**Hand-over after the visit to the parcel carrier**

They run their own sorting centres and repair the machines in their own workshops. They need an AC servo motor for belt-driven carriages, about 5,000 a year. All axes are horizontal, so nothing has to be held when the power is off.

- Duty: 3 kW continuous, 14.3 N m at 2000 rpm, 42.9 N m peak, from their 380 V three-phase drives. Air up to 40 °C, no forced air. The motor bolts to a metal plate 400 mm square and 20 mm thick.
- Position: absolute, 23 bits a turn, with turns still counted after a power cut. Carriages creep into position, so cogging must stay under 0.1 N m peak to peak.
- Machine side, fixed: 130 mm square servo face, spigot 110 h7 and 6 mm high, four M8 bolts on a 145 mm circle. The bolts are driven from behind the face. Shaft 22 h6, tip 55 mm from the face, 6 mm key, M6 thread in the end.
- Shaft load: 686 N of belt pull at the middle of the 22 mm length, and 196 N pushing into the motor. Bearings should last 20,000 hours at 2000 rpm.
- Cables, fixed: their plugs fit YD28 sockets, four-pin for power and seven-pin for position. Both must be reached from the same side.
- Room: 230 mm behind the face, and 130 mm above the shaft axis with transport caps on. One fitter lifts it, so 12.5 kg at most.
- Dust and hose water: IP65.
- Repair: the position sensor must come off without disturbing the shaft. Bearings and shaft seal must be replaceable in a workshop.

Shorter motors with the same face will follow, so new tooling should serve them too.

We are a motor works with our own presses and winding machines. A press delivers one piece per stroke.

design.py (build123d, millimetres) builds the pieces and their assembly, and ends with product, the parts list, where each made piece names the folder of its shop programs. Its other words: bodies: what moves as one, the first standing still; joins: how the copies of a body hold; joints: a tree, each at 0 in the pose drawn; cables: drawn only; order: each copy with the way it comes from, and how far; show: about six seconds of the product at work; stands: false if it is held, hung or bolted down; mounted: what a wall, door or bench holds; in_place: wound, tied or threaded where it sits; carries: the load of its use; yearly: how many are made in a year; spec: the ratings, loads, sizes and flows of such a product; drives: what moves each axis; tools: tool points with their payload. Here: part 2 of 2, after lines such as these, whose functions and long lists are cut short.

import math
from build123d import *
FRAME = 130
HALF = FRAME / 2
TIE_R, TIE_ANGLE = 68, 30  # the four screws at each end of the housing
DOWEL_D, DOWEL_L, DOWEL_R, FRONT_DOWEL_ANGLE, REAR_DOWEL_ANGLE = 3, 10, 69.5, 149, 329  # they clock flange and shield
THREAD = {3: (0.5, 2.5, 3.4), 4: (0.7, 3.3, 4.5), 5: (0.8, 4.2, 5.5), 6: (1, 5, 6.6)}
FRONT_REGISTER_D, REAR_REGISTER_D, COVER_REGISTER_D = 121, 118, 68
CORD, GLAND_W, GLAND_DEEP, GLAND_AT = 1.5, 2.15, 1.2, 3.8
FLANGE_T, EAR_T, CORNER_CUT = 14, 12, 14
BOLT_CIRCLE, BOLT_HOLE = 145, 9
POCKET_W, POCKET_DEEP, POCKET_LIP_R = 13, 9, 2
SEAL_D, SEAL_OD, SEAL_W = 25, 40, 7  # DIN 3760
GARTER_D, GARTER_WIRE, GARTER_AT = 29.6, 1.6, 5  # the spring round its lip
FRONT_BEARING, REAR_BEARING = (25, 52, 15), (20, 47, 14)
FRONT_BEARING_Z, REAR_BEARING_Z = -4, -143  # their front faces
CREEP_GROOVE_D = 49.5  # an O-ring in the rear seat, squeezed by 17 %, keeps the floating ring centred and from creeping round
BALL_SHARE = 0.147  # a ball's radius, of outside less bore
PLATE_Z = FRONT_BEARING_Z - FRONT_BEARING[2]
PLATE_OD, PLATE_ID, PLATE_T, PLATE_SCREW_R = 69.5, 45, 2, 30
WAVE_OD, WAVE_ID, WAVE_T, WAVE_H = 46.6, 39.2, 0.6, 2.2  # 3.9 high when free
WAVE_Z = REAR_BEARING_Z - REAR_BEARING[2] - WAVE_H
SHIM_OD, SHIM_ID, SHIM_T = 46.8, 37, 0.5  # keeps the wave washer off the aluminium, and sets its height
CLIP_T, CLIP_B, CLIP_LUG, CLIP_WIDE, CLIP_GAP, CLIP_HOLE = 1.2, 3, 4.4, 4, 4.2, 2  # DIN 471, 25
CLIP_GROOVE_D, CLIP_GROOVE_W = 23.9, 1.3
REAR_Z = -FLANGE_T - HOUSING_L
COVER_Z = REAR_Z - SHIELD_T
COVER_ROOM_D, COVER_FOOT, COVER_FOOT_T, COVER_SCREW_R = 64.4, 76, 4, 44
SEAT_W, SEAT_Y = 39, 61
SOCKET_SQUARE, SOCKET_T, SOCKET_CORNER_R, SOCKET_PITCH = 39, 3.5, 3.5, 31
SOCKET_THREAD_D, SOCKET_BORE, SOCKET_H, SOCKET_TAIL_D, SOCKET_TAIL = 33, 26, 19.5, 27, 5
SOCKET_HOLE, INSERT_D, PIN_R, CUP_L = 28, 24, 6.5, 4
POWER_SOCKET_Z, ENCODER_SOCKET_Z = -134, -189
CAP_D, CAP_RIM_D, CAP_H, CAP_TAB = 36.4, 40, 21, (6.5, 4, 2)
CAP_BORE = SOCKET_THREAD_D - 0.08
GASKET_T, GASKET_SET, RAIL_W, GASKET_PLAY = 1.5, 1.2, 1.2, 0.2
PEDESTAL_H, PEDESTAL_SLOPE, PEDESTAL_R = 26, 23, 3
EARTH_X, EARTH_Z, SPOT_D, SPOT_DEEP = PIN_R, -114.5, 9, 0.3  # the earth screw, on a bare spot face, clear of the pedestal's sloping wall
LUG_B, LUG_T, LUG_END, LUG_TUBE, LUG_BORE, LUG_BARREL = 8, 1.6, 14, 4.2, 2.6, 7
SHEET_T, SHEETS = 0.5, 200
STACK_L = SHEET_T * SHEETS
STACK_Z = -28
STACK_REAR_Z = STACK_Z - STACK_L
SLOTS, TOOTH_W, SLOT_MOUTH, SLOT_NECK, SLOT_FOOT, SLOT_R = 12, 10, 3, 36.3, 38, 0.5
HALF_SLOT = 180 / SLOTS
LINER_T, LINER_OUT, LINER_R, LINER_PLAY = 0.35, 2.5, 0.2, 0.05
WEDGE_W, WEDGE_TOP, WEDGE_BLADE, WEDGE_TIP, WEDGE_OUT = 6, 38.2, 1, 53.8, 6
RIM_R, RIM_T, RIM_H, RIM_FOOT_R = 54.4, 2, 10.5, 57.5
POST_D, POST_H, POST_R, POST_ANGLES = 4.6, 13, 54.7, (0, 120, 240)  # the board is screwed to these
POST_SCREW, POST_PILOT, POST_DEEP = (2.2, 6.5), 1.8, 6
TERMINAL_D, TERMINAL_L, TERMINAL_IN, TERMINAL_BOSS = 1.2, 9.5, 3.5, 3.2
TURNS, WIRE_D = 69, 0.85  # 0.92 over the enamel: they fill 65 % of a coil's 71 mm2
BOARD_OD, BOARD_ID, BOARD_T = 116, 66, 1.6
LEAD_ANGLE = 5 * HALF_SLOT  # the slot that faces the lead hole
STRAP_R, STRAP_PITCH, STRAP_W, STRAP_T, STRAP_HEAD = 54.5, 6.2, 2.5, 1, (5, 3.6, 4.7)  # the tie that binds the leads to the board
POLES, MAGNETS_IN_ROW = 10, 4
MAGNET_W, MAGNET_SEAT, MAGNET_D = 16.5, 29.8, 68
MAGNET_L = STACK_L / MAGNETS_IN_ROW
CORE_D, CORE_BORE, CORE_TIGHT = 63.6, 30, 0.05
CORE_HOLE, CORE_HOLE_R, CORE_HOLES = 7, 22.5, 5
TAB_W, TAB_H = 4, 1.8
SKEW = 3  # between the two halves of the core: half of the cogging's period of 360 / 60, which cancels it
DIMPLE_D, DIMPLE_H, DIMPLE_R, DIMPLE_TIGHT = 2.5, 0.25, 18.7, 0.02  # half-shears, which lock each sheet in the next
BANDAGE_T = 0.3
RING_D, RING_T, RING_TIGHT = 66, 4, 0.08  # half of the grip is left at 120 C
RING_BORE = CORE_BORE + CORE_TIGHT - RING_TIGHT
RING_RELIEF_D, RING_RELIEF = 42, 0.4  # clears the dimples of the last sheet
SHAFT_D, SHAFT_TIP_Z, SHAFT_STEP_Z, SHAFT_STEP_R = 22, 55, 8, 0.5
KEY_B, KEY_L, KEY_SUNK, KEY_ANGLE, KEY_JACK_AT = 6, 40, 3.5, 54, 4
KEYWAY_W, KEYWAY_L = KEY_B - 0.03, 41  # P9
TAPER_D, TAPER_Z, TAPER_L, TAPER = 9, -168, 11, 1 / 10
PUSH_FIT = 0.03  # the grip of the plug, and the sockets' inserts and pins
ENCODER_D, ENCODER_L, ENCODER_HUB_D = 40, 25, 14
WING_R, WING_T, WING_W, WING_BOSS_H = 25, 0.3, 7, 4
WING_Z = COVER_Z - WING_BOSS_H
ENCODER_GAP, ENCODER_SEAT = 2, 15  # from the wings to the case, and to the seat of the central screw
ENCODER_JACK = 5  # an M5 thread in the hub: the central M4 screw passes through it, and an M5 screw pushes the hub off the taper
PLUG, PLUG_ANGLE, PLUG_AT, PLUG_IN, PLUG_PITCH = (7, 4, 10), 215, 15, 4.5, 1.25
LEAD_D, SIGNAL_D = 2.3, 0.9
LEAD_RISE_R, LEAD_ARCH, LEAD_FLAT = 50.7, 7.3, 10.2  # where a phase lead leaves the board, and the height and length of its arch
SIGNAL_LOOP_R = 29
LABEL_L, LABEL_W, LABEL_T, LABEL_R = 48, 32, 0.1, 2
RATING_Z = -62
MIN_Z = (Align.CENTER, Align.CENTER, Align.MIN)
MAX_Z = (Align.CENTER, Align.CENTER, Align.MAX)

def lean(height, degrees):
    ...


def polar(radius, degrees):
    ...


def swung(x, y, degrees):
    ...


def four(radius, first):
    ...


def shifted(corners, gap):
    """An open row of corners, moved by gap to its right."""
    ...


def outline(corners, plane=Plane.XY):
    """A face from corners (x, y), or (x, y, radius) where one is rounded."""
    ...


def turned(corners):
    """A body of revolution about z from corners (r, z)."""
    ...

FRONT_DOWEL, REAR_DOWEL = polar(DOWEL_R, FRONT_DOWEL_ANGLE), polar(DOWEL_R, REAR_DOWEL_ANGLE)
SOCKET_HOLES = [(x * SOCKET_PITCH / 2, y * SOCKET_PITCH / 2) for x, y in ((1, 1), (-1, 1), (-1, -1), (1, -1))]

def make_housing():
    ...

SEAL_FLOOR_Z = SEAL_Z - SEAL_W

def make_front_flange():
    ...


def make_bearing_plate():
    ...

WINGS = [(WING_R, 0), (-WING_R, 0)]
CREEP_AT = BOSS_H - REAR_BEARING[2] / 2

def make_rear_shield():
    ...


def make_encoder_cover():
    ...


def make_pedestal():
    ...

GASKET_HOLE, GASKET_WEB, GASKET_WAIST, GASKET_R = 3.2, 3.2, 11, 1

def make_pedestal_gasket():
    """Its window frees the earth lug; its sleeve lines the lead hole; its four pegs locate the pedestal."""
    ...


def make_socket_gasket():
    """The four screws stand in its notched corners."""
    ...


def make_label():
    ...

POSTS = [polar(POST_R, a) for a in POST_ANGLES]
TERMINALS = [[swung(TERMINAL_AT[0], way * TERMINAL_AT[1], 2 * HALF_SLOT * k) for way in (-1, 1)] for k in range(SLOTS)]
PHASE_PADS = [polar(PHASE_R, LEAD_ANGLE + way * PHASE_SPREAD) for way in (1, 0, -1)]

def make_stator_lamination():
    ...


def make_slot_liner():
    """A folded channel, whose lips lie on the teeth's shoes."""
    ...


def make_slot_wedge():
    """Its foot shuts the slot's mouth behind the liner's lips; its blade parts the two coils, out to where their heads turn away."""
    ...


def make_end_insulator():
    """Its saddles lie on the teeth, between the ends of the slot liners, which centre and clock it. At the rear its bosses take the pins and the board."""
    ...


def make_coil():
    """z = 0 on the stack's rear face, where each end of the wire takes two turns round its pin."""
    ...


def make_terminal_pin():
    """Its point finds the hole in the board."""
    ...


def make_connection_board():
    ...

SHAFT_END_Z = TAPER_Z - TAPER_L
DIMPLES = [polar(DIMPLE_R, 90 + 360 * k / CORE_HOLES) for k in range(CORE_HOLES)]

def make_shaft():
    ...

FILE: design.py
def make_rotor_lamination():
    """The magnets' seats stand half of the skew off the tab, and the rear half of the core is turned over."""
    with BuildPart() as sheet:
        with BuildSketch():
            Circle(CORE_D / 2)
            with PolarLocations(MAGNET_SEAT, POLES, 90 + SKEW / 2):
                Rectangle(5, MAGNET_W + 0.1, align=(Align.MIN, Align.CENTER), mode=Mode.SUBTRACT)
            with PolarLocations(CORE_HOLE_R, CORE_HOLES, 270):
                Circle(CORE_HOLE / 2, mode=Mode.SUBTRACT)
            Circle(CORE_BORE / 2, mode=Mode.SUBTRACT)
            with Locations((0, CORE_BORE / 2)):
                RectangleRounded(TAB_W, 2 * TAB_H, 0.4)
        extrude(amount=SHEET_T)
        with Locations(*DIMPLES):
            Cylinder(DIMPLE_D / 2, DIMPLE_H, align=MIN_Z, mode=Mode.SUBTRACT)
        with Locations(*[(x, y, SHEET_T) for x, y in DIMPLES]):
            Cylinder((DIMPLE_D + DIMPLE_TIGHT) / 2, DIMPLE_H, align=MIN_Z)
    return sheet.part


def make_balance_ring():
    """z = 0 on the core."""
    with BuildPart() as ring:
        Cylinder(RING_D / 2, RING_T, align=MIN_Z)
        Cone(RING_RELIEF_D / 2 + RING_RELIEF, RING_RELIEF_D / 2, RING_RELIEF, align=MIN_Z, mode=Mode.SUBTRACT)
        Hole(RING_BORE / 2)
        chamfer(ring.edges().filter_by(GeomType.CIRCLE).filter_by(lambda e: abs(e.radius - RING_RELIEF_D / 2) > 1), 0.5)
    return ring.part


def make_magnet():
    with BuildPart() as magnet:
        with BuildSketch():
            with Locations((0, MAGNET_SEAT)):
                Rectangle(MAGNET_W, MAGNET_W, align=(Align.CENTER, Align.MIN))
            Circle(MAGNET_D / 2, mode=Mode.INTERSECT)
        extrude(amount=MAGNET_L)
    return magnet.part


def make_magnet_band():
    with BuildPart() as band:
        Cylinder(MAGNET_D / 2 + BANDAGE_T, STACK_L, align=MIN_Z)
        Hole(MAGNET_D / 2)
    return band.part


def make_key():
    """DIN 6885 form AB, with a jacking hole; z = 0 at its square end, y = 0 on the keyway's floor."""
    with BuildPart() as key:
        with BuildSketch(Plane.XZ):
            SlotOverall(2 * KEY_L, KEY_B, rotation=90)
            Rectangle(KEY_B, KEY_L, align=(Align.CENTER, Align.MAX), mode=Mode.INTERSECT)
        extrude(amount=-KEY_B)
        chamfer(key.faces().sort_by(Axis.Y)[0].edges() + key.faces().sort_by(Axis.Y)[-1].edges(), 0.4)
        with Locations(Location((0, 0, -KEY_JACK_AT), (90, 0, 0))):
            Hole(3 / 2)
    return key.part


# Bought parts


def ball_track(bore, outside, width, play=0):
    with BuildPart() as track:
        with Locations((0, 0, width / 2)):
            Torus((bore + outside) / 4, BALL_SHARE * (outside - bore) + play)
    return track.part


def make_inner_ring(bore, outside, width):
    with BuildPart() as ring:
        Cylinder(bore / 2 + 0.16 * (outside - bore), width, align=MIN_Z)
        Hole(bore / 2)
        chamfer(ring.edges().filter_by(GeomType.CIRCLE).group_by(SortBy.RADIUS)[0], 0.6)
        add(ball_track(bore, outside, width, 0.02), mode=Mode.SUBTRACT)
    return ring.part


def make_outer_ring(bore, outside, width):
    """With its balls and its two seals, which lie a little below the ring's faces."""
    lip, land, r = bore / 2 + 0.16 * (outside - bore) + 0.25, outside / 2 - 0.14 * (outside - bore), outside / 2
    half = [(lip, 0.3), (land, 0.3), (land, 0), (r - 0.6, 0), (r, 0.6)]
    with BuildPart() as ring:
        revolve(outline([*half, *[(x, width - z) for x, z in half[::-1]]], Plane.XZ), Axis.Z)
        add(ball_track(bore, outside, width))
    return ring.part


def make_seal_spring():
    with BuildPart() as spring:
        with Locations((0, 0, GARTER_AT)):
            Torus(GARTER_D / 2, GARTER_WIRE / 2)
    return spring.part


def make_shaft_seal():
    """Type AS, greased between its lips. Its closed back lies on z = 0, toward the bearing; the open side faces the oil or water outside."""
    r, room, w = SEAL_D / 2, (SEAL_OD - SEAL_D) / 2, SEAL_W
    case = [(0.93, 0), (1, 0.1), (1, 0.9), (0.93, 1), (0.76, 1), (0.72, 0.95), (0.72, 0.28)]
    lips = [(0.3, 0.28), (0.25, 0.42), (0.28, 0.56), (0.28, 0.88), (0.24, 0.95), (0.17, 0.95), (-0.02, 0.72), (0.15, 0.2), (-0.02, 0.1), (-0.02, 0.04), (0.22, 0)]
    with BuildPart() as seal:
        revolve(outline([(r + a * room, b * w) for a, b in case] + [(r + a * w, b * w) for a, b in lips], Plane.XZ), Axis.Z)
        add(make_seal_spring(), mode=Mode.SUBTRACT)
    return seal.part


def make_wave_washer():
    wave = (WAVE_H - WAVE_T) / 2
    rims = [Edge.make_spline([(*polar(d / 2, a), wave + wave * math.cos(math.radians(3 * a))) for a in range(0, 360, 10)], periodic=True) for d in (WAVE_ID, WAVE_OD)]
    with BuildPart() as washer:
        extrude(Face.make_surface_from_curves(*rims), amount=WAVE_T, dir=(0, 0, 1))
    return washer.part


def make_shim():
    with BuildPart() as shim:
        Cylinder(SHIM_OD / 2, SHIM_T, align=MIN_Z)
        Hole(SHIM_ID / 2)
    return shim.part


def make_circlip():
    inner, across = CLIP_GROOVE_D / 2, CLIP_GAP / 2 + CLIP_WIDE / 2
    down = math.sqrt((inner + CLIP_LUG - CLIP_HOLE) ** 2 - across**2)
    with BuildPart() as clip:
        with BuildSketch() as flat:
            with Locations((0, 0.2 * CLIP_B)):
                Circle(inner + 0.8 * CLIP_B)
            with Locations((-across, -0.6 * inner), (across, -0.6 * inner)):
                Rectangle(CLIP_WIDE, inner + CLIP_LUG, align=(Align.CENTER, Align.MAX))
            Circle(inner + CLIP_LUG, mode=Mode.INTERSECT)
            Circle(inner, mode=Mode.SUBTRACT)
            Rectangle(CLIP_GAP, inner + 2 * CLIP_LUG, align=(Align.CENTER, Align.MAX), mode=Mode.SUBTRACT)
            fillet(flat.vertices(), 0.15 * CLIP_B)
            with Locations((-across, -down), (across, -down)):
                Circle(CLIP_HOLE / 2, mode=Mode.SUBTRACT)
        extrude(amount=CLIP_T)
    return clip.part


def make_o_ring(outside):
    with BuildPart() as ring:
        Torus((outside - CORD) / 2, CORD / 2)
    return ring.part


def make_dowel():
    with BuildPart() as dowel:
        Cylinder(DOWEL_D / 2, DOWEL_L, align=MIN_Z)
        chamfer(dowel.edges().filter_by(GeomType.CIRCLE), 0.3)
    return dowel.part


CAP_HEAD = {3: (5.5, 2.5), 4: (7, 3), 5: (8.5, 4)}  # ISO 4762: head diameter, key
SPRING_WASHER = {3: (6.2, 0.8), 4: (7.6, 0.9), 5: (9.2, 1.2)}  # DIN 127: outside, thickness
TOOTHED_WASHER = {3: (6, 0.4, 9), 4: (8, 0.5, 11)}  # DIN 6798 A: outside, thickness, teeth
KNURL, KNURL_DEEP = 36, 0.15  # on the heads of the tie screws


def make_toothed_washer(size, hole):
    """Drawn pressed flat."""
    outside, thick, teeth = TOOTHED_WASHER[size]
    with BuildPart() as washer:
        with BuildSketch():
            Circle(outside / 2)
            Circle(hole / 2, mode=Mode.SUBTRACT)
            with PolarLocations(outside / 2, teeth):
                Rectangle(outside / 4, thick, mode=Mode.SUBTRACT)
        extrude(amount=thick)
    return washer.part


def under_head(size, washer, plain):
    return {"spring": SPRING_WASHER, "toothed": TOOTHED_WASHER}[washer][size][1] + plain if washer else 0


def make_screw(size, length, washer="spring", plain=0, knurled=False):
    """A socket cap screw, with a captive spring or toothed washer under its head, and a plain one that thick; z = 0 bears on the work."""
    head, key = CAP_HEAD[size]
    lift = under_head(size, washer, plain)
    with BuildPart() as screw:
        add(turned([(0, lift - length), (0.38 * size, lift - length), (size / 2, lift - length + 0.12 * size), (size / 2, lift), (head / 2, lift),
                    (head / 2, lift + 0.9 * size), (head / 2 - 0.1 * size, lift + size), (0, lift + size)]))
        if washer == "spring":
            Cylinder(SPRING_WASHER[size][0] / 2, lift, align=MIN_Z)
        if washer == "toothed":
            add(make_toothed_washer(size, size / 2))
        if knurled:
            with BuildSketch(Plane.XY.offset(lift + size)):
                with PolarLocations(head / 2, KNURL):
                    RegularPolygon(KNURL_DEEP, 4)
            extrude(amount=-0.8 * size, mode=Mode.SUBTRACT)
        with BuildSketch(Plane.XY.offset(lift + size)):
            RegularPolygon(key / 2, 6, major_radius=False)
        extrude(amount=-0.55 * size, mode=Mode.SUBTRACT)
    return screw.part


def make_plate_screw():
    """ISO 7380 M3 x 8."""
    with BuildPart() as screw:
        add(turned([(0, -8), (1.15, -8), (1.5, -7.64), (1.5, 0), (2.85, 0), (2.85, 0.25), (2.3, 1.1), (1.3, 1.65), (0, 1.65)]))
        with BuildSketch(Plane.XY.offset(1.65)):
            RegularPolygon(1, 6, major_radius=False)
        extrude(amount=-1, mode=Mode.SUBTRACT)
    return screw.part


def make_board_screw():
    """A pan head with a cross recess, which cuts its own thread."""
    size, length = POST_SCREW
    with BuildPart() as screw:
        add(turned([(0, -length), (0.2, -length), (size / 2, 0.8 * size - length), (size / 2, 0), (2.1, 0), (2.1, 1.8, 0.9), (0, 1.8)]))
        with Locations((0, 0, 1.8)):
            with PolarLocations(0, 2, 0, 180):
                Box(1.9, 0.5, 1, align=MAX_Z, mode=Mode.SUBTRACT)
    return screw.part


def make_lead_tie():
    """Drawn shut round the three phase leads, which run along z, and through the board, whose back is y = 0."""
    side, peak = LEAD_D + 0.1, LEAD_D * (1.5 + math.sqrt(3) / 2)
    loop = [(-side, -BOARD_T), (-side, peak - lean(side, 60)), (0, peak), (side, peak - lean(side, 60)), (side, -BOARD_T)]
    with BuildPart() as tie:
        with BuildSketch():
            add(outline([(x, y - STRAP_T * (y < 0), STRAP_T) for x, y in shifted(loop, -STRAP_T)]))
            add(outline([(x, y) if y < 0 else (x, y, LEAD_D / 2) for x, y in loop]), mode=Mode.SUBTRACT)
        extrude(amount=STRAP_W / 2, both=True)
        with Locations((0, peak - LEAD_D / 4 + STRAP_HEAD[1] / 2)):
            Box(*STRAP_HEAD)
    return tie.part


def make_earth_lug():
    barrel = Plane.YZ.offset(LUG_END - LUG_BARREL)
    with BuildPart() as lug:
        with BuildSketch():
            Circle(LUG_B / 2)
            Rectangle(LUG_B / 2, LUG_B, align=(Align.MIN, Align.CENTER))
            Circle(4.3 / 2, mode=Mode.SUBTRACT)
        extrude(amount=LUG_T)
        for plane, w, h, r in ((Plane.YZ.offset(LUG_B / 2), LUG_B, LUG_T, 0.3), (barrel, LUG_TUBE, LUG_TUBE, LUG_TUBE / 2 - 0.1)):
            with BuildSketch(plane):
                with Locations((0, h / 2)):
                    RectangleRounded(w, h, r)
        loft()
        with BuildSketch(barrel):
            with Locations((0, LUG_TUBE / 2)):
                Circle(LUG_TUBE / 2)
                Circle(LUG_BORE / 2, mode=Mode.SUBTRACT)
        extrude(amount=LUG_BARREL)
    return lug.part


PLUG_PLACE = Rot(0, 0, PLUG_ANGLE) * Pos(ENCODER_D / 2 - PLUG_IN, 0, -PLUG_AT)


def make_encoder_case():
    """The case with its leaf-spring mount; z = 0 under the wings."""
    front, back, r = -ENCODER_GAP, -ENCODER_GAP - ENCODER_L, ENCODER_D / 2
    with BuildPart() as case:
        add(turned([(ENCODER_HUB_D / 2 + 0.2, front), (r - 0.5, front), (r - 0.5, front - 5), (r, front - 5), (r, back, 1.5), (ENCODER_HUB_D / 2 + 0.2, back)]))
        with BuildSketch():
            Circle(r - 1)
            SlotCenterToCenter(2 * WING_R, WING_W)
            Circle(r - 6, mode=Mode.SUBTRACT)
            with Locations(*WINGS):
                Circle(THREAD[3][2] / 2, mode=Mode.SUBTRACT)
        extrude(amount=-WING_T)
        with Locations((0, r - 3.5), (0, 3.5 - r)):
            Cylinder(2, ENCODER_GAP, align=MAX_Z)
        with Locations(PLUG_PLACE):
            add(make_encoder_plug(PUSH_FIT), mode=Mode.SUBTRACT)
    return case.part


def make_encoder_hub():
    """The hollow shaft, with a 9 mm 1:10 taper; z = 0 under the wings."""
    bore = lambda z: ((TAPER_D + TAPER * (WING_Z + z - TAPER_Z)) / 2, z)
    floor, back = SHAFT_END_Z - WING_Z - 2, -ENCODER_GAP - ENCODER_L + 1
    with BuildPart() as hub:
        revolve(outline([bore(-0.5), (ENCODER_HUB_D / 2, -0.5), (ENCODER_HUB_D / 2, back), (4.5, back), (4.5, -ENCODER_SEAT), (ENCODER_JACK / 2, -ENCODER_SEAT), (ENCODER_JACK / 2, floor), bore(floor)], Plane.XZ), Axis.Z)
    return hub.part


def make_encoder_plug(under=0):
    with BuildPart() as plug:
        Box(PLUG[0], PLUG[1] - under, PLUG[2] - under, align=(Align.MIN, Align.CENTER, Align.CENTER))
        with Locations((0, PLUG[1] / 2, 2)):  # its key
            Box(PLUG[0], 1.6, 2, align=(Align.MIN, Align.CENTER, Align.CENTER))
    return plug.part


POWER_PINS = four(PIN_R, 0)
ENCODER_PINS = [(0, 0), *[polar(PIN_R, 30 + 60 * k) for k in range(6)]]


def make_socket_shell():
    """z = 0 under the flange; the plug's ring nut takes the M33 x 1.5 thread."""
    top = SOCKET_T + SOCKET_H
    with BuildPart() as shell:
        with BuildSketch():
            RectangleRounded(SOCKET_SQUARE, SOCKET_SQUARE, SOCKET_CORNER_R)
            with Locations(*SOCKET_HOLES):
                Circle(GASKET_HOLE / 2, mode=Mode.SUBTRACT)
        extrude(amount=SOCKET_T)
        add(turned([(0, -SOCKET_TAIL), (SOCKET_TAIL_D / 2 - 0.5, -SOCKET_TAIL), (SOCKET_TAIL_D / 2, 0.5 - SOCKET_TAIL), (SOCKET_TAIL_D / 2, SOCKET_T),
                    (SOCKET_THREAD_D / 2, SOCKET_T), (SOCKET_THREAD_D / 2, top - 1), (SOCKET_THREAD_D / 2 - 1, top), (0, top)]))
        Hole(INSERT_D / 2)
        with Locations((0, 0, top)):
            Cylinder(SOCKET_BORE / 2, SOCKET_H - 4, align=MAX_Z, mode=Mode.SUBTRACT)
            with Locations((SOCKET_BORE / 2, 0)):  # keyway
                Box(3, 3, SOCKET_H - 4, align=MAX_Z, mode=Mode.SUBTRACT)
    return shell.part


def make_socket_insert(pins, pin_d):
    with BuildPart() as insert:
        with BuildSketch(Plane.XY.offset(-SOCKET_TAIL)):
            Circle((INSERT_D + PUSH_FIT) / 2)
            with Locations(*pins):
                Circle((pin_d - PUSH_FIT) / 2, mode=Mode.SUBTRACT)
        extrude(amount=SOCKET_TAIL + SOCKET_T + 4)
    return insert.part


def make_socket_pins(pins, pin_d):
    cup, tip = -SOCKET_TAIL - CUP_L, SOCKET_T + SOCKET_H - 4
    with BuildPart() as contacts:
        with Locations(*pins):
            add(turned([(0, cup + 3), (0.35 * pin_d, cup + 3), (0.35 * pin_d, cup), (pin_d / 2, cup), (pin_d / 2, tip, 0.4 * pin_d), (0, tip)]))
    return contacts.part


def make_dust_cap():
    """z = 0 at its mouth; the pull tab stands on the rim, toward -y."""
    with BuildPart() as cap:
        revolve(outline([(CAP_BORE / 2, 0), (CAP_D / 2, 0), (CAP_D / 2, CAP_H - 3.5, 3), (CAP_RIM_D / 2, CAP_H - 1.4, 0.5), (CAP_RIM_D / 2, CAP_H, 0.6), (0, CAP_H),
                         (0, CAP_H - 1.5), (CAP_BORE / 2, CAP_H - 1.5)], Plane.XZ), Axis.Z)
        with BuildSketch(Plane.XY.offset(CAP_H)):
            with Locations((0, CAP_TAB[1] / 2 + 1 - CAP_RIM_D / 2)):
                SlotOverall(*CAP_TAB[:2])
        extrude(amount=CAP_TAB[2])
        fillet(cap.edges().group_by(Axis.Z)[-1], 0.6)
    return cap.part


# Places: the motor lies on the floor with its axis along x

MOTOR = Plane(origin=(0, 0, HALF), x_dir=(0, 1, 0), z_dir=(1, 0, 0)).location
ROTOR = MOTOR * Rot(0, 0, KEY_ANGLE)
STATOR = MOTOR * Pos(0, 0, STACK_REAR_Z) * Rot(0, 180, 0) * Rot(0, 0, 90 - LEAD_ANGLE)  # z toward the rear
BOARD = STATOR * Pos(0, 0, POST_H)
LEADS = BOARD * Pos(0, 0, BOARD_T) * Rot(0, 0, LEAD_ANGLE)  # on the board's back, x toward the lead hole
CORE = ROTOR * Pos(0, 0, STACK_Z - STACK_L / 2)
HALVES = [CORE, CORE * Rot(0, 180, 0)]  # z from the middle of the core outward
ENCODER = MOTOR * Pos(0, 0, WING_Z)
PEDESTAL = Pos(POWER_SOCKET_Z, 0, FRAME)
POWER_SOCKET = PEDESTAL * Pos(0, 0, PEDESTAL_H)
ENCODER_SOCKET = Pos(ENCODER_SOCKET_Z, 0, HALF + SEAT_Y)
OVER, UNDER = Pos(0, 0, (GASKET_SET - GASKET_T) / 2), Pos(0, 0, -(GASKET_T + GASKET_SET) / 2)  # a gasket is drawn at its free thickness, into both faces
FLIP = Rot(180, 0, 0)
ENCODER_CAP_TURN = -24
LUG_Z = FRAME - SPOT_DEEP + TOOTHED_WASHER[4][1]


def at(z, x=0, y=0):
    return MOTOR * Pos(x, y, z)


if __name__ == "__main__":
    stator_sheet, rotor_sheet, liner, insulator, coil = make_stator_lamination(), make_rotor_lamination(), make_slot_liner(), make_end_insulator(), make_coil()
    magnet, ring, dowel, label, gasket, cap, shell = make_magnet(), make_balance_ring(), make_dowel(), make_label(), make_socket_gasket(), make_dust_cap(), make_socket_shell()
    tie_screw, cover_screw, plate_screw = make_screw(5, 16, knurled=True), make_screw(4, 12), make_plate_screw()
    long_screw, socket_screw, wing_screw = make_screw(3, 35, "toothed"), make_screw(3, 10), make_screw(3, 6)
    wedge, terminal, board_screw = make_slot_wedge(), make_terminal_pin(), make_board_screw()
    assembly = Compound(children=[
        at(REAR_Z) * make_housing(),  # Housing-1
        at(0) * make_front_flange(),  # Front flange-1
        at(REAR_Z) * make_rear_shield(),  # Rear shield-1
        at(COVER_Z) * make_encoder_cover(),  # Encoder cover-1
        *[at(-POCKET_DEEP, x, y) * tie_screw for x, y in four(TIE_R, TIE_ANGLE)],  # Tie screw
        *[at(COVER_Z, x, y) * FLIP * tie_screw for x, y in four(TIE_R, TIE_ANGLE)],  # Tie screw
        *[at(z - DOWEL_L / 2, x, y) * dowel for z, (x, y) in ((-FLANGE_T, FRONT_DOWEL), (REAR_Z, REAR_DOWEL))],  # Dowel
        *[at(COVER_Z - COVER_FOOT_T, x, y) * FLIP * cover_screw for x, y in four(COVER_SCREW_R, 45)],  # Cover screw
        at(-FLANGE_T - GLAND_AT) * make_o_ring(FRONT_REGISTER_D),  # Flange O-ring-1
        at(REAR_Z + GLAND_AT) * make_o_ring(REAR_REGISTER_D),  # Shield O-ring-1
        at(COVER_Z - GLAND_AT) * make_o_ring(COVER_REGISTER_D),  # Cover O-ring-1
        at(REAR_Z + CREEP_AT) * make_o_ring(CREEP_GROOVE_D),  # Bearing O-ring-1
        at(SEAL_FLOOR_Z) * make_shaft_seal(),  # Shaft seal-1
        at(SEAL_FLOOR_Z) * make_seal_spring(),  # Seal spring-1
        at(PLATE_Z) * make_outer_ring(*FRONT_BEARING),  # Front bearing outer-1
        at(PLATE_Z) * make_inner_ring(*FRONT_BEARING),  # Front bearing inner-1
        at(PLATE_Z - PLATE_T) * make_bearing_plate(),  # Bearing plate-1
        *[at(PLATE_Z - PLATE_T, x, y) * FLIP * plate_screw for x, y in four(PLATE_SCREW_R, 45)],  # Plate screw
        at(WAVE_Z + WAVE_H) * make_outer_ring(*REAR_BEARING),  # Rear bearing outer-1
        at(WAVE_Z + WAVE_H) * make_inner_ring(*REAR_BEARING),  # Rear bearing inner-1
        at(WAVE_Z) * make_wave_washer(),  # Wave washer-1
        at(WAVE_Z - SHIM_T) * make_shim(),  # Shim-1
        *[STATOR * Pos(0, 0, -(k + 1) * SHEET_T) * stator_sheet for k in range(SHEETS)],  # Stator lamination
        *[STATOR * Rot(0, 0, HALF_SLOT * (2 * k + 1)) * Pos(0, 0, -STACK_L - LINER_OUT) * liner for k in range(SLOTS)],  # Slot liner
        STATOR * insulator,  # End insulator-1
        STATOR * Pos(0, 0, -STACK_L) * FLIP * insulator,  # End insulator-2
        *[STATOR * Rot(0, 0, 2 * HALF_SLOT * k) * coil for k in range(SLOTS)],  # Coil
        *[STATOR * Rot(0, 0, HALF_SLOT * (2 * k + 1)) * Pos(0, 0, -STACK_L - WEDGE_OUT) * wedge for k in range(SLOTS)],  # Slot wedge
        *[STATOR * Pos(x, y, RIM_H - TERMINAL_IN) * terminal for pair in TERMINALS for x, y in pair],  # Terminal pin
        BOARD * make_connection_board(),  # Connection board-1
        *[BOARD * Pos(x, y, BOARD_T) * board_screw for x, y in POSTS],  # Board screw
        LEADS * Plane.YZ.offset(STRAP_R).location * make_lead_tie(),  # Lead tie-1
        ROTOR * make_shaft(),  # Shaft-1
        ROTOR * Pos(0, SHAFT_D / 2 - KEY_SUNK, SHAFT_TIP_Z - KEYWAY_L + KEY_L) * make_key(),  # Key-1
        ROTOR * Pos(0, 0, FRONT_BEARING_Z) * make_circlip(),  # Circlip-1
        *[half * Pos(0, 0, STACK_L / 2) * ring for half in HALVES],  # Balance ring
        *[half * Pos(0, 0, k * SHEET_T) * rotor_sheet for half in HALVES for k in range(SHEETS // 2)],  # Rotor lamination
        *[half * Rot(0, 0, SKEW / 2 + 360 * p / POLES) * Pos(0, 0, k * MAGNET_L) * magnet for half in HALVES for k in range(MAGNETS_IN_ROW // 2) for p in range(POLES)],  # Magnet
        ROTOR * Pos(0, 0, STACK_REAR_Z) * make_magnet_band(),  # Magnet band-1
        ENCODER * make_encoder_case(),  # Encoder case-1
        ENCODER * make_encoder_hub(),  # Encoder hub-1
        ENCODER * PLUG_PLACE * make_encoder_plug(),  # Encoder plug-1
        at(WING_Z - ENCODER_SEAT) * FLIP * make_screw(4, 12, None),  # Encoder screw-1
        *[at(WING_Z - WING_T, x, y) * FLIP * wing_screw for x, y in WINGS],  # Wing screw
        Pos(EARTH_Z, EARTH_X, FRAME - SPOT_DEEP) * make_toothed_washer(4, 4.3),  # Earth washer-1
        Pos(EARTH_Z, EARTH_X, LUG_Z) * Rot(0, 0, 180) * make_earth_lug(),  # Earth lug-1
        Pos(EARTH_Z, EARTH_X, LUG_Z + LUG_T) * make_screw(4, 8, plain=0.8),  # Earth screw-1
        PEDESTAL * OVER * make_pedestal_gasket(),  # Pedestal gasket-1
        PEDESTAL * make_pedestal(),  # Pedestal-1
        *[place * UNDER * gasket for place in (POWER_SOCKET, ENCODER_SOCKET)],  # Socket gasket
        POWER_SOCKET * shell,  # Power socket shell-1
        POWER_SOCKET * make_socket_insert(POWER_PINS, 3),  # Power socket insert-1
        POWER_SOCKET * make_socket_pins(POWER_PINS, 3),  # Power socket pins-1
        ENCODER_SOCKET * shell,  # Encoder socket shell-1
        ENCODER_SOCKET * make_socket_insert(ENCODER_PINS, 1.5),  # Encoder socket insert-1
        ENCODER_SOCKET * make_socket_pins(ENCODER_PINS, 1.5),  # Encoder socket pins-1
        *[POWER_SOCKET * Pos(x, y, SOCKET_T) * long_screw for x, y in SOCKET_HOLES],  # Pedestal screw
        *[ENCODER_SOCKET * Pos(x, y, SOCKET_T) * socket_screw for x, y in SOCKET_HOLES],  # Socket screw
        POWER_SOCKET * Pos(0, 0, SOCKET_T + SOCKET_H + 1.5 - CAP_H) * cap,  # Dust cap-1
        ENCODER_SOCKET * Pos(0, 0, SOCKET_T + SOCKET_H + 1.5 - CAP_H) * Rot(0, 0, ENCODER_CAP_TURN) * cap,  # Dust cap-2
        Pos(REAR_Z + LABEL_L / 2 + 0.5, -HALF, HALF) * Rot(90, 0, 0) * label,  # Efficiency label-1
        Pos(RATING_Z, 0, FRAME) * label,  # Rating label-1
        Pos(RATING_Z, -HALF, HALF) * Rot(90, 0, 0) * label,  # Hot-surface label-1
    ])


def made(folder, material, finish, **more):
    return {"folder": folder, "material": material, "finish": finish, **more}


def bought(name, material, finish, grams, **more):
    return {"bought": name, "material": material, "finish": finish, "grams": grams, **more}


def sems(size, length, grams, washer="spring", plain=0, finish="blackened steel"):
    thread = {"male": True, "d": size, "pitch": THREAD[size][0], "from": [0, 0, 0], "to": [0, 0, under_head(size, washer, plain) - length]}
    return bought(f"socket cap screw M{size}x{length} with captive {washer} {'and plain washers' if plain else 'washer'}, class 8.8", "steel", finish, grams, threads=[thread])


def copies(name, count, first=1):
    return [f"{name}-{k}" for k in range(first, first + count)]


def point(place, x=0, y=0, z=0):
    return [round(v, 2) for v in (place * Pos(x, y, z)).position]


def put(names, way, travel):
    return {"put": [names] if isinstance(names, str) else names, "from": way, "travel": travel}


def wire(d, colour, corners):
    """Straight runs between the corners, each of which is rounded to a little over three diameters."""
    corners, bend = [Vector(c) for c in corners], 3.1 * d
    ways = [(b - a).normalized() for a, b in zip(corners, corners[1:])]
    stations = [(corners[0], ways[0])]
    for corner, a, b in zip(corners[1:], ways, ways[1:]):
        reach = lean(bend, a.get_angle(b) / 2)
        crest = corner + (b - a).normalized() * (math.hypot(bend, reach) - bend)
        stations += [(corner - a * reach, a), (crest, (a + b).normalized()), (corner + b * reach, b)]
    stations.append((corners[-1], ways[-1]))
    return {"d": d, "finish": f"{colour} plastic", "through": [["frame", [round(v, 3) for v in p], [round(v, 3) for v in way]] for p, way in stations]}


def cup(socket, pin, below=0):
    return point(socket, *pin, -SOCKET_TAIL - CUP_L - below)


def phase_lead(pad, side, pin, colour):
    """From its pad in an arch down to the tie, which holds the three in a triangle, and straight on through the sleeve to its cup: it has no slack in the motor."""
    across, high = side * LEAD_D / 2, LEAD_D / 2 + (0 if side else LEAD_D * math.sqrt(3) / 2)
    foot, rise = Vector(swung(*pad, -LEAD_ANGLE)), Vector(LEAD_RISE_R, across)
    crown = foot + (rise - foot).normalized() * LEAD_FLAT
    corners = [(foot.X, foot.Y, 0), (foot.X, foot.Y, LEAD_ARCH), (crown.X, crown.Y, LEAD_ARCH), (LEAD_RISE_R, across, high), (HALF + 4, across, high)]
    return wire(LEAD_D, colour, [*[point(LEADS, *c) for c in corners], cup(POWER_SOCKET, pin, 4.5), cup(POWER_SOCKET, pin)])


def earth_lead(pin):
    """From the lug, round one slack turn inside the pedestal, up to its cup."""
    x, low, high, side = EARTH_Z - LUG_END, LUG_Z + LUG_TUBE / 2, cup(POWER_SOCKET, pin, 7.5)[2], 15
    turn = [(x - side / 2, EARTH_X, low), (x - side / 2, EARTH_X - side, low + 2), (POWER_SOCKET_Z + side, EARTH_X - side, high - 2), (POWER_SOCKET_Z + side, EARTH_X, high)]
    return wire(LEAD_D, "#b5c92a", [(x, EARTH_X, low), *turn, cup(POWER_SOCKET, pin, 7.5), cup(POWER_SOCKET, pin)])

def encoder_wire(k, pin, colour):
    """From the plug the long way round the encoder, so that the cover comes off before it is unplugged, and up the well to its cup."""
    z = WING_Z - PLUG_AT + (3 - k) * PLUG_PITCH
    loop = [(ENCODER_D / 2 - PLUG_IN + PLUG[0], PLUG_ANGLE), *[(SIGNAL_LOOP_R, PLUG_ANGLE + 40 * n) for n in range(6)]]
    rise = [point(MOTOR, pin[1], y, z) for y in (SIGNAL_LOOP_R, SIGNAL_LOOP_R + 8)]
    return wire(SIGNAL_D, colour, [*[point(MOTOR, *polar(r, a), z) for r, a in loop], *rise, cup(ENCODER_SOCKET, pin, 3), cup(ENCODER_SOCKET, pin)])


FRONT, REAR, UP = [1, 0, 0], [-1, 0, 0], [0, 0, 1]
BLACK = "#24262c paint"
ENCODER_UNIT = "absolute optical encoder 40 x 25, 23 bit multi-turn, 9 mm 1:10 taper with M5 jacking thread, leaf-spring mount for 0.5 mm of axial offset, 5 V 0.15 A, RS-485, for -20 to 115 C"
SEAL_UNIT = "rotary shaft seal 25 x 40 x 7, type AS, fkm"
POWER_UNIT, SIGNAL_UNIT = "flange socket YD28, 4 pins, 500 V 25 A, IP67, seat face unpainted", "flange socket YD28, 7 pins, 250 V 5 A, IP67"
STATOR_SHEETS, ROTOR_SHEETS = copies("Stator lamination", SHEETS), copies("Rotor lamination", SHEETS)
CORE_SEATS = [ROTOR_SHEETS[(2 * k + 1) * SHEETS // (2 * MAGNETS_IN_ROW)] for k in range(MAGNETS_IN_ROW)]  # the middle of each ring of magnets
PACKS = [ROTOR_SHEETS[:SHEETS // 2], ROTOR_SHEETS[SHEETS // 2:]]
WEDGES, TERMINAL_PINS = copies("Slot wedge", SLOTS), copies("Terminal pin", 2 * SLOTS)
MAGNETS, COILS, LINERS = copies("Magnet", POLES * MAGNETS_IN_ROW), copies("Coil", SLOTS), copies("Slot liner", SLOTS)
POWER_PARTS = ["Power socket shell-1", "Power socket insert-1", "Power socket pins-1"]
SIGNAL_PARTS = ["Encoder socket shell-1", "Encoder socket insert-1", "Encoder socket pins-1"]
FRONT_RINGS, REAR_RINGS = ["Front bearing outer-1", "Front bearing inner-1"], ["Rear bearing outer-1", "Rear bearing inner-1"]
RATED_NM, PEAK_NM, RATED_RPM, RADIAL_N, AXIAL_N = 14.3, 42.9, 2000, 686, 196
LOAD_POINT = point(MOTOR, z=(SHAFT_TIP_Z + SHAFT_STEP_Z) / 2)

product = {
    "name": "AC servo motor, 130 frame, 3 kW",
    "yearly": 5000,
    "pieces": {
        # Bores, joint faces, rails and the housing's top under the pedestal are masked from the paint: they carry the earth from piece to piece
        "Housing": made("housing", "aluminium 6063-T6", BLACK),
        "Front flange": made("front_flange", "aluminium A380", "aluminium", inside=BLACK),  # black on its edges too: only face, spigot and hub are turned bright
        "Rear shield": made("rear_shield", "aluminium A380", BLACK),
        "Encoder cover": made("encoder_cover", "aluminium A380", BLACK),
        "Pedestal": made("pedestal", "aluminium A380", BLACK),
        "Shaft": made("shaft", "alloy steel 42CrMo4", "bright steel"),
        "Bearing plate": made("bearing_plate", "structural steel S355", "zinc steel"),
        "Stator lamination": made("stator_lamination", "electrical steel M400-50A", "steel"),
        "Rotor lamination": made("rotor_lamination", "electrical steel M400-50A", "steel"),
        "Balance ring": made("balance_ring", "aluminium 6061-T6", "aluminium"),
        "End insulator": made("end_insulator", "PPS-GF40", "#b9a47c plastic"),
        "Slot liner": made("slot_liner", "PPSU", "#e8d9a8 plastic"),
        "Slot wedge": made("slot_wedge", "PPSU", "#d9b86a plastic"),
        "Connection board": made("connection_board", "FR4", "green"),
        "Pedestal gasket": made("pedestal_gasket", "rubber FKM", "black rubber"),
        "Socket gasket": made("socket_gasket", "rubber FKM", "black rubber"),
        "Efficiency label": made("label", "PET", "#d6ebf7 plastic"),
        "Rating label": made("label", "PET", "#d0d2d4 plastic"),
        "Hot-surface label": made("label", "PET", "#f5c518 plastic"),
        "Coil": bought(f"enamelled copper winding wire {WIRE_D} mm, grade 2, class F, 17.5 m for {TURNS} turns, 0.53 ohm", "copper", "copper", 89),
        "Terminal pin": bought("bobbin terminal pin 1.2 x 9.5, pointed, tinned brass", "brass", "tin", 0.09),
        "Board screw": {"bought": "TAPPING 2.2x6.5"},
        "Lead tie": bought("cable tie 2.5 x 100, ETFE, 170 C, 80 N", "ETFE", "#58b6c4 plastic", 0.2, flexible=True),
        "Magnet": bought("neodymium arc magnet N38SH 16.5 x 4.2 x 25", "NdFeB", "nickel", 12),  # magnetised on the finished rotor, north and south by turns
        "Magnet band": bought("glass banding tape 20 x 0.15, epoxy prepreg, two layers", "glass fibre", "#c8b56a plastic", 12),
        # Both bearings are 2RS, with FKM seals and polyurea grease for 160 C
        "Front bearing outer": {"bought": "BEARING 6205"},
        "Front bearing inner": {"bought": "BEARING 6205"},
        "Rear bearing outer": {"bought": "BEARING 6204"},
        "Rear bearing inner": {"bought": "BEARING 6204"},
        "Wave washer": bought("wave spring washer for bearing 6204, 46.6 x 39.2 x 0.6, 90 N", "spring steel", "bright steel", 2.3, flexible=True),
        "Shim": bought("shim ring 37 x 47 x 0.5, steel, DIN 988", "steel", "bright steel", 2.5),
        "Circlip": bought("shaft circlip DIN 471 25 x 1.2, groove 23.9 x 1.3", "spring steel", "blackened spring steel", 1.8, flexible=True),
        "Shaft seal": bought(SEAL_UNIT, "rubber FKM", "black rubber", 11.2),
        "Seal spring": bought(SEAL_UNIT, "stainless steel", "bright steel", 0.6),
        "Bearing O-ring": {"bought": "ORING 46.5x1.5", "material": "rubber FKM"},
        "Flange O-ring": {"bought": "ORING 118x1.5", "material": "rubber FKM"},
        "Shield O-ring": {"bought": "ORING 115x1.5", "material": "rubber FKM"},
        "Cover O-ring": {"bought": "ORING 65x1.5", "material": "rubber FKM"},
        "Key": bought("parallel key DIN6885 C 6 x 6 x 40, with M3 jacking hole, steel C45", "steel C45", "bright steel", 11),
        "Dowel": {"bought": "ISO2338 3x10"},
        "Tie screw": sems(5, 16, 4.7),
        "Cover screw": sems(4, 12, 2.4),
        "Pedestal screw": sems(3, 35, 2.3, "toothed"),  # their teeth cut the paint of the socket's shell, and earth it to the housing
        "Socket screw": sems(3, 10, 1.1),
        "Wing screw": sems(3, 6, 0.9),
        "Earth screw": sems(4, 8, 2.3, plain=0.8, finish="zinc steel"),
        "Earth washer": bought("serrated lock washer DIN 6798 A 4.3", "spring steel", "zinc steel", 0.14),
        "Encoder screw": {"bought": "ISO4762 M4x12"},
        "Plate screw": {"bought": "ISO7380 M3x8"},
        "Earth lug": bought("bare ring terminal 2.5 mm2, M4", "copper, tinned", "tin", 1.2),
        "Encoder case": bought(ENCODER_UNIT, "aluminium and plastic", "black plastic", 55),
        "Encoder hub": bought(ENCODER_UNIT, "brass", "brass", 22),
        "Encoder plug": bought("keyed latching plug, 7 ways, 1.25 mm pitch, 50 V 1 A, for 125 C", "PBT", "white plastic", 0.3),
        "Power socket shell": bought(POWER_UNIT, "aluminium", BLACK, 29),
        "Power socket insert": bought(POWER_UNIT, "PBT", "black plastic", 8),
        "Power socket pins": bought(POWER_UNIT, "brass", "brass", 6),
        "Encoder socket shell": bought(SIGNAL_UNIT, "aluminium", BLACK, 29),
        "Encoder socket insert": bought(SIGNAL_UNIT, "PBT", "black plastic", 8),
        "Encoder socket pins": bought(SIGNAL_UNIT, "brass", "brass", 3),
        "Dust cap": bought("push-on dust cap for YD28 socket", "LDPE", "#2c2f38 plastic", 5.3),  # for transport: in use the cables' plugs take their place
    },
    "bodies": {
        "frame": ["Housing-1"],
        "rotor": ["Shaft-1", "Key-1", "Circlip-1", *copies("Balance ring", 2), *ROTOR_SHEETS, *MAGNETS, "Magnet band-1",
                  "Front bearing inner-1", "Rear bearing inner-1", "Encoder hub-1", "Encoder screw-1"],
    },
    "joins": [
        *[[a, b, "weld"] for a, b in zip(STATOR_SHEETS, STATOR_SHEETS[1:])],
        *[[sheet, "Housing-1", "press"] for sheet in STATOR_SHEETS],  # the shrink fit
        *[[a, b, "press"] for pack in PACKS for a, b in zip(pack, pack[1:])],  # the dimples
        *[[sheet, "Shaft-1", "press"] for sheet in CORE_SEATS],
        *[[m, CORE_SEATS[k // POLES], "glue"] for k, m in enumerate(MAGNETS)],  # a magnet is bonded to all the sheets under it
        *[["Magnet band-1", m, "glue"] for m in MAGNETS],
        *[[part, "Shaft-1", "press"] for part in (*copies("Balance ring", 2), "Key-1", "Front bearing inner-1", "Rear bearing inner-1")],
        *[[ring, pack[-1], "glue"] for ring, pack in zip(copies("Balance ring", 2), PACKS)],
        # The impregnating varnish bonds every coil, liner, wedge and insulator to all that it touches
        ["End insulator-1", STATOR_SHEETS[0], "glue"], ["End insulator-2", STATOR_SHEETS[-1], "glue"],
        *[[liner, c, "glue"] for liner, c in zip(LINERS, COILS)],
        *[[c, "End insulator-1", "glue"] for c in COILS],
        *[[wedge, liner, "glue"] for wedge, liner in zip(WEDGES, LINERS)],
        *[[pin, part, how] for k, pin in enumerate(TERMINAL_PINS) for part, how in (("End insulator-1", "glue"), (COILS[k // 2], "solder"), ("Connection board-1", "solder"))],
        ["Lead tie-1", "Connection board-1", "tie"],
        ["Shaft seal-1", "Front flange-1", "press"],
        *[[d, "Housing-1", "press"] for d in copies("Dowel", 2)],
        *[[screw, "Housing-1", "glue"] for screw in copies("Pedestal screw", 4)],  # thread sealant, which keeps water out of the through holes
        ["Encoder screw-1", "Shaft-1", "glue"], *[[screw, "Front flange-1", "glue"] for screw in copies("Plate screw", 4)],  # thread lock
        ["Encoder plug-1", "Encoder case-1", "press"],  # it is held by its latch
        *[[a, b, "press"] for parts in (POWER_PARTS, SIGNAL_PARTS) for a, b in zip(parts, parts[1:])],  # each socket comes assembled
        ["Dust cap-1", "Power socket shell-1", "press"], ["Dust cap-2", "Encoder socket shell-1", "press"],  # the crests of the thread bite into them
        ["Efficiency label-1", "Housing-1", "glue"], ["Rating label-1", "Housing-1", "glue"],
        ["Hot-surface label-1", "Housing-1", "glue"],
    ],
    "joints": [{"name": "shaft", "type": "hinge", "on": "frame", "moves": "rotor", "at": point(MOTOR), "axis": FRONT}],
    "drives": [{"joint": "shaft", "by": ["Coil-1", "Magnet-1"], "rated": RATED_NM, "peak": PEAK_NM, "speed": RATED_RPM * 6, "brake": False}],
    "tools": [{"on": "Shaft-1", "at": LOAD_POINT, "payload_kg": round(RADIAL_N / 9.81)}],  # a motor has no payload: this is the pull of a belt that its shaft bears
    # Motor rail: 380 V three-phase from the servo drive, 7.8 A rated, 25 A peak; power socket 2, 3, 4 (U, V, W), three 1.5 mm2 FEP leads, the board's
    #   buses, two branches of two coils a phase, star bus. 138 turns a branch give 113 V per 1000 rpm and 1.84 N m/A when hot.
    # Earth: power socket 1, a 1.5 mm2 lead, a lug on a toothed washer and a spot face of the housing; from there by bare joint faces to every casting,
    #   and by four screws with toothed washers to the power socket's shell.
    # Encoder rail: 5 V 0.15 A from the drive, 3.6 V from the battery in the outside cable; encoder socket, seven FEP wires (shield, 5 V, 0 V, data pair,
    #   battery pair), keyed plug. No brake and no fan; overload protection and the stop circuit are the drive's.
    "cables": [
        phase_lead(PHASE_PADS[0], 1, POWER_PINS[0], "red"),
        phase_lead(PHASE_PADS[1], 0, POWER_PINS[2], "blue"),
        phase_lead(PHASE_PADS[2], -1, POWER_PINS[3], "black"),
        earth_lead(POWER_PINS[1]),
        *[encoder_wire(k, pin, colour) for k, (pin, colour) in enumerate(zip(sorted(ENCODER_PINS, reverse=True), ("grey", "red", "black", "blue", "yellow", "brown", "white")))],
    ],
    "order": [
        *[put(sheet, FRONT, 1) for sheet in STATOR_SHEETS],
        put(LINERS, FRONT, 105), put("End insulator-1", REAR, 10), put("End insulator-2", FRONT, 10),
        put(TERMINAL_PINS, REAR, 5),  # a jig holds them upright until the epoxy has set
        {"put": COILS, "in_place": "wound"}, put(WEDGES, FRONT, 115),
        put("Connection board-1", REAR, 10), put(copies("Board screw", 3), REAR, 10),  # the tie lies open in its holes; then the stator is soldered, tested and varnished
        put("Housing-1", REAR, 130),  # heated, and shrunk over the stator, which a fixture clocks by its weld notches: two degrees are near enough
        put("Dowel-1", FRONT, 10), put("Dowel-2", REAR, 10),
        put("Pedestal gasket-1", UP, 12), put("Earth washer-1", UP, 5), put("Earth lug-1", UP, 10), put("Earth screw-1", UP, 12),
        put("Pedestal-1", UP, 15), put("Socket gasket-1", UP, 10),
        put(POWER_PARTS, UP, 15), put(copies("Pedestal screw", 4), UP, 60),  # the phase leads come soldered to the socket, and go down through the sleeve
        {"put": ["Lead tie-1"], "in_place": "tied"},  # through the open rear they are soldered into the board, lacquered and tied down
        {"group": "drive end", "steps": [
            put("Front flange-1", UP, 10), put(FRONT_RINGS, REAR, 25), put("Bearing plate-1", REAR, 10), put(copies("Plate screw", 4), REAR, 12),
            put("Flange O-ring-1", REAR, 10),
            {"group": "rotor", "steps": [
                *[put(sheet, way, 1) for pack, way in zip(PACKS, (FRONT, REAR)) for sheet in pack],
                put("Balance ring-1", FRONT, 10), put("Shaft-1", FRONT, 160),
                *[put(m, [0, *polar(1, 90 + KEY_ANGLE + (1 if k < len(MAGNETS) / 2 else -1) * (SKEW / 2 + 360 * k / POLES))], 5) for k, m in enumerate(MAGNETS)],
                put("Balance ring-2", REAR, 55), {"put": ["Magnet band-1"], "in_place": "wound"}, put(REAR_RINGS, REAR, 40)]},
            put("@rotor", REAR, 85), put("Circlip-1", FRONT, 65), put(["Shaft seal-1", "Seal spring-1"], FRONT, 60)]},
        put("@drive end", FRONT, 170),
        put(copies("Tie screw", 4), FRONT, 25),
        {"group": "rear end", "steps": [
            put("Rear shield-1", UP, 10), put("Shield O-ring-1", FRONT, 20), put("Cover O-ring-1", REAR, 10), put("Shim-1", FRONT, 20), put("Wave washer-1", FRONT, 20),
            put("Bearing O-ring-1", FRONT, 10)]},
        put("@rear end", REAR, 40),
        put(copies("Tie screw", 4, 5), REAR, 20),
        put(["Encoder case-1", "Encoder hub-1"], REAR, 15),
        put(["Encoder screw-1", *copies("Wing screw", 2)], REAR, 35),
        put("Encoder plug-1", [0, *polar(1, PLUG_ANGLE)], 8),  # its wires are drawn up the cover's well, and soldered when the socket goes on
        put("Encoder cover-1", REAR, 40), put(copies("Cover screw", 4), REAR, 55),
        put("Socket gasket-2", UP, 10), put(SIGNAL_PARTS, UP, 15), put(copies("Socket screw", 4), UP, 35),
        put(copies("Dust cap", 2), UP, 25),
        put("Key-1", [0, *polar(1, 90 + KEY_ANGLE)], 8),
        put("Efficiency label-1", [0, -1, 0], 5), put("Rating label-1", UP, 5), put("Hot-surface label-1", [0, -1, 0], 5),
    ],
    "show": [{"move": {"shaft": 90}, "seconds": 0.8}, {"move": {"shaft": 180}, "seconds": 0.8}, {"move": {"shaft": -90}, "seconds": 1.2},
             {"move": {"shaft": 1440}, "seconds": 3.2, "steady": True}],
    "stands": False,
    "mounted": ["Front flange-1"],
    "carries": [{"on": ["Shaft-1"], "newtons": RADIAL_N}],
    "spec": {
        "grams": 11000, "volts": 380, "watts": 3000, "ip": 65,
        "mates": [["Front flange-1", f"PCD {BOLT_CIRCLE}"], ["Shaft-1", "M6"]],
        "loads": [{"on": "Shaft-1", "newtons": RADIAL_N, "way": [0, 0, -1], "at": LOAD_POINT}, {"on": "Shaft-1", "newtons": AXIAL_N, "way": REAR, "at": LOAD_POINT},
                  {"joint": "shaft", "newton_metres": PEAK_NM}],
    },
}
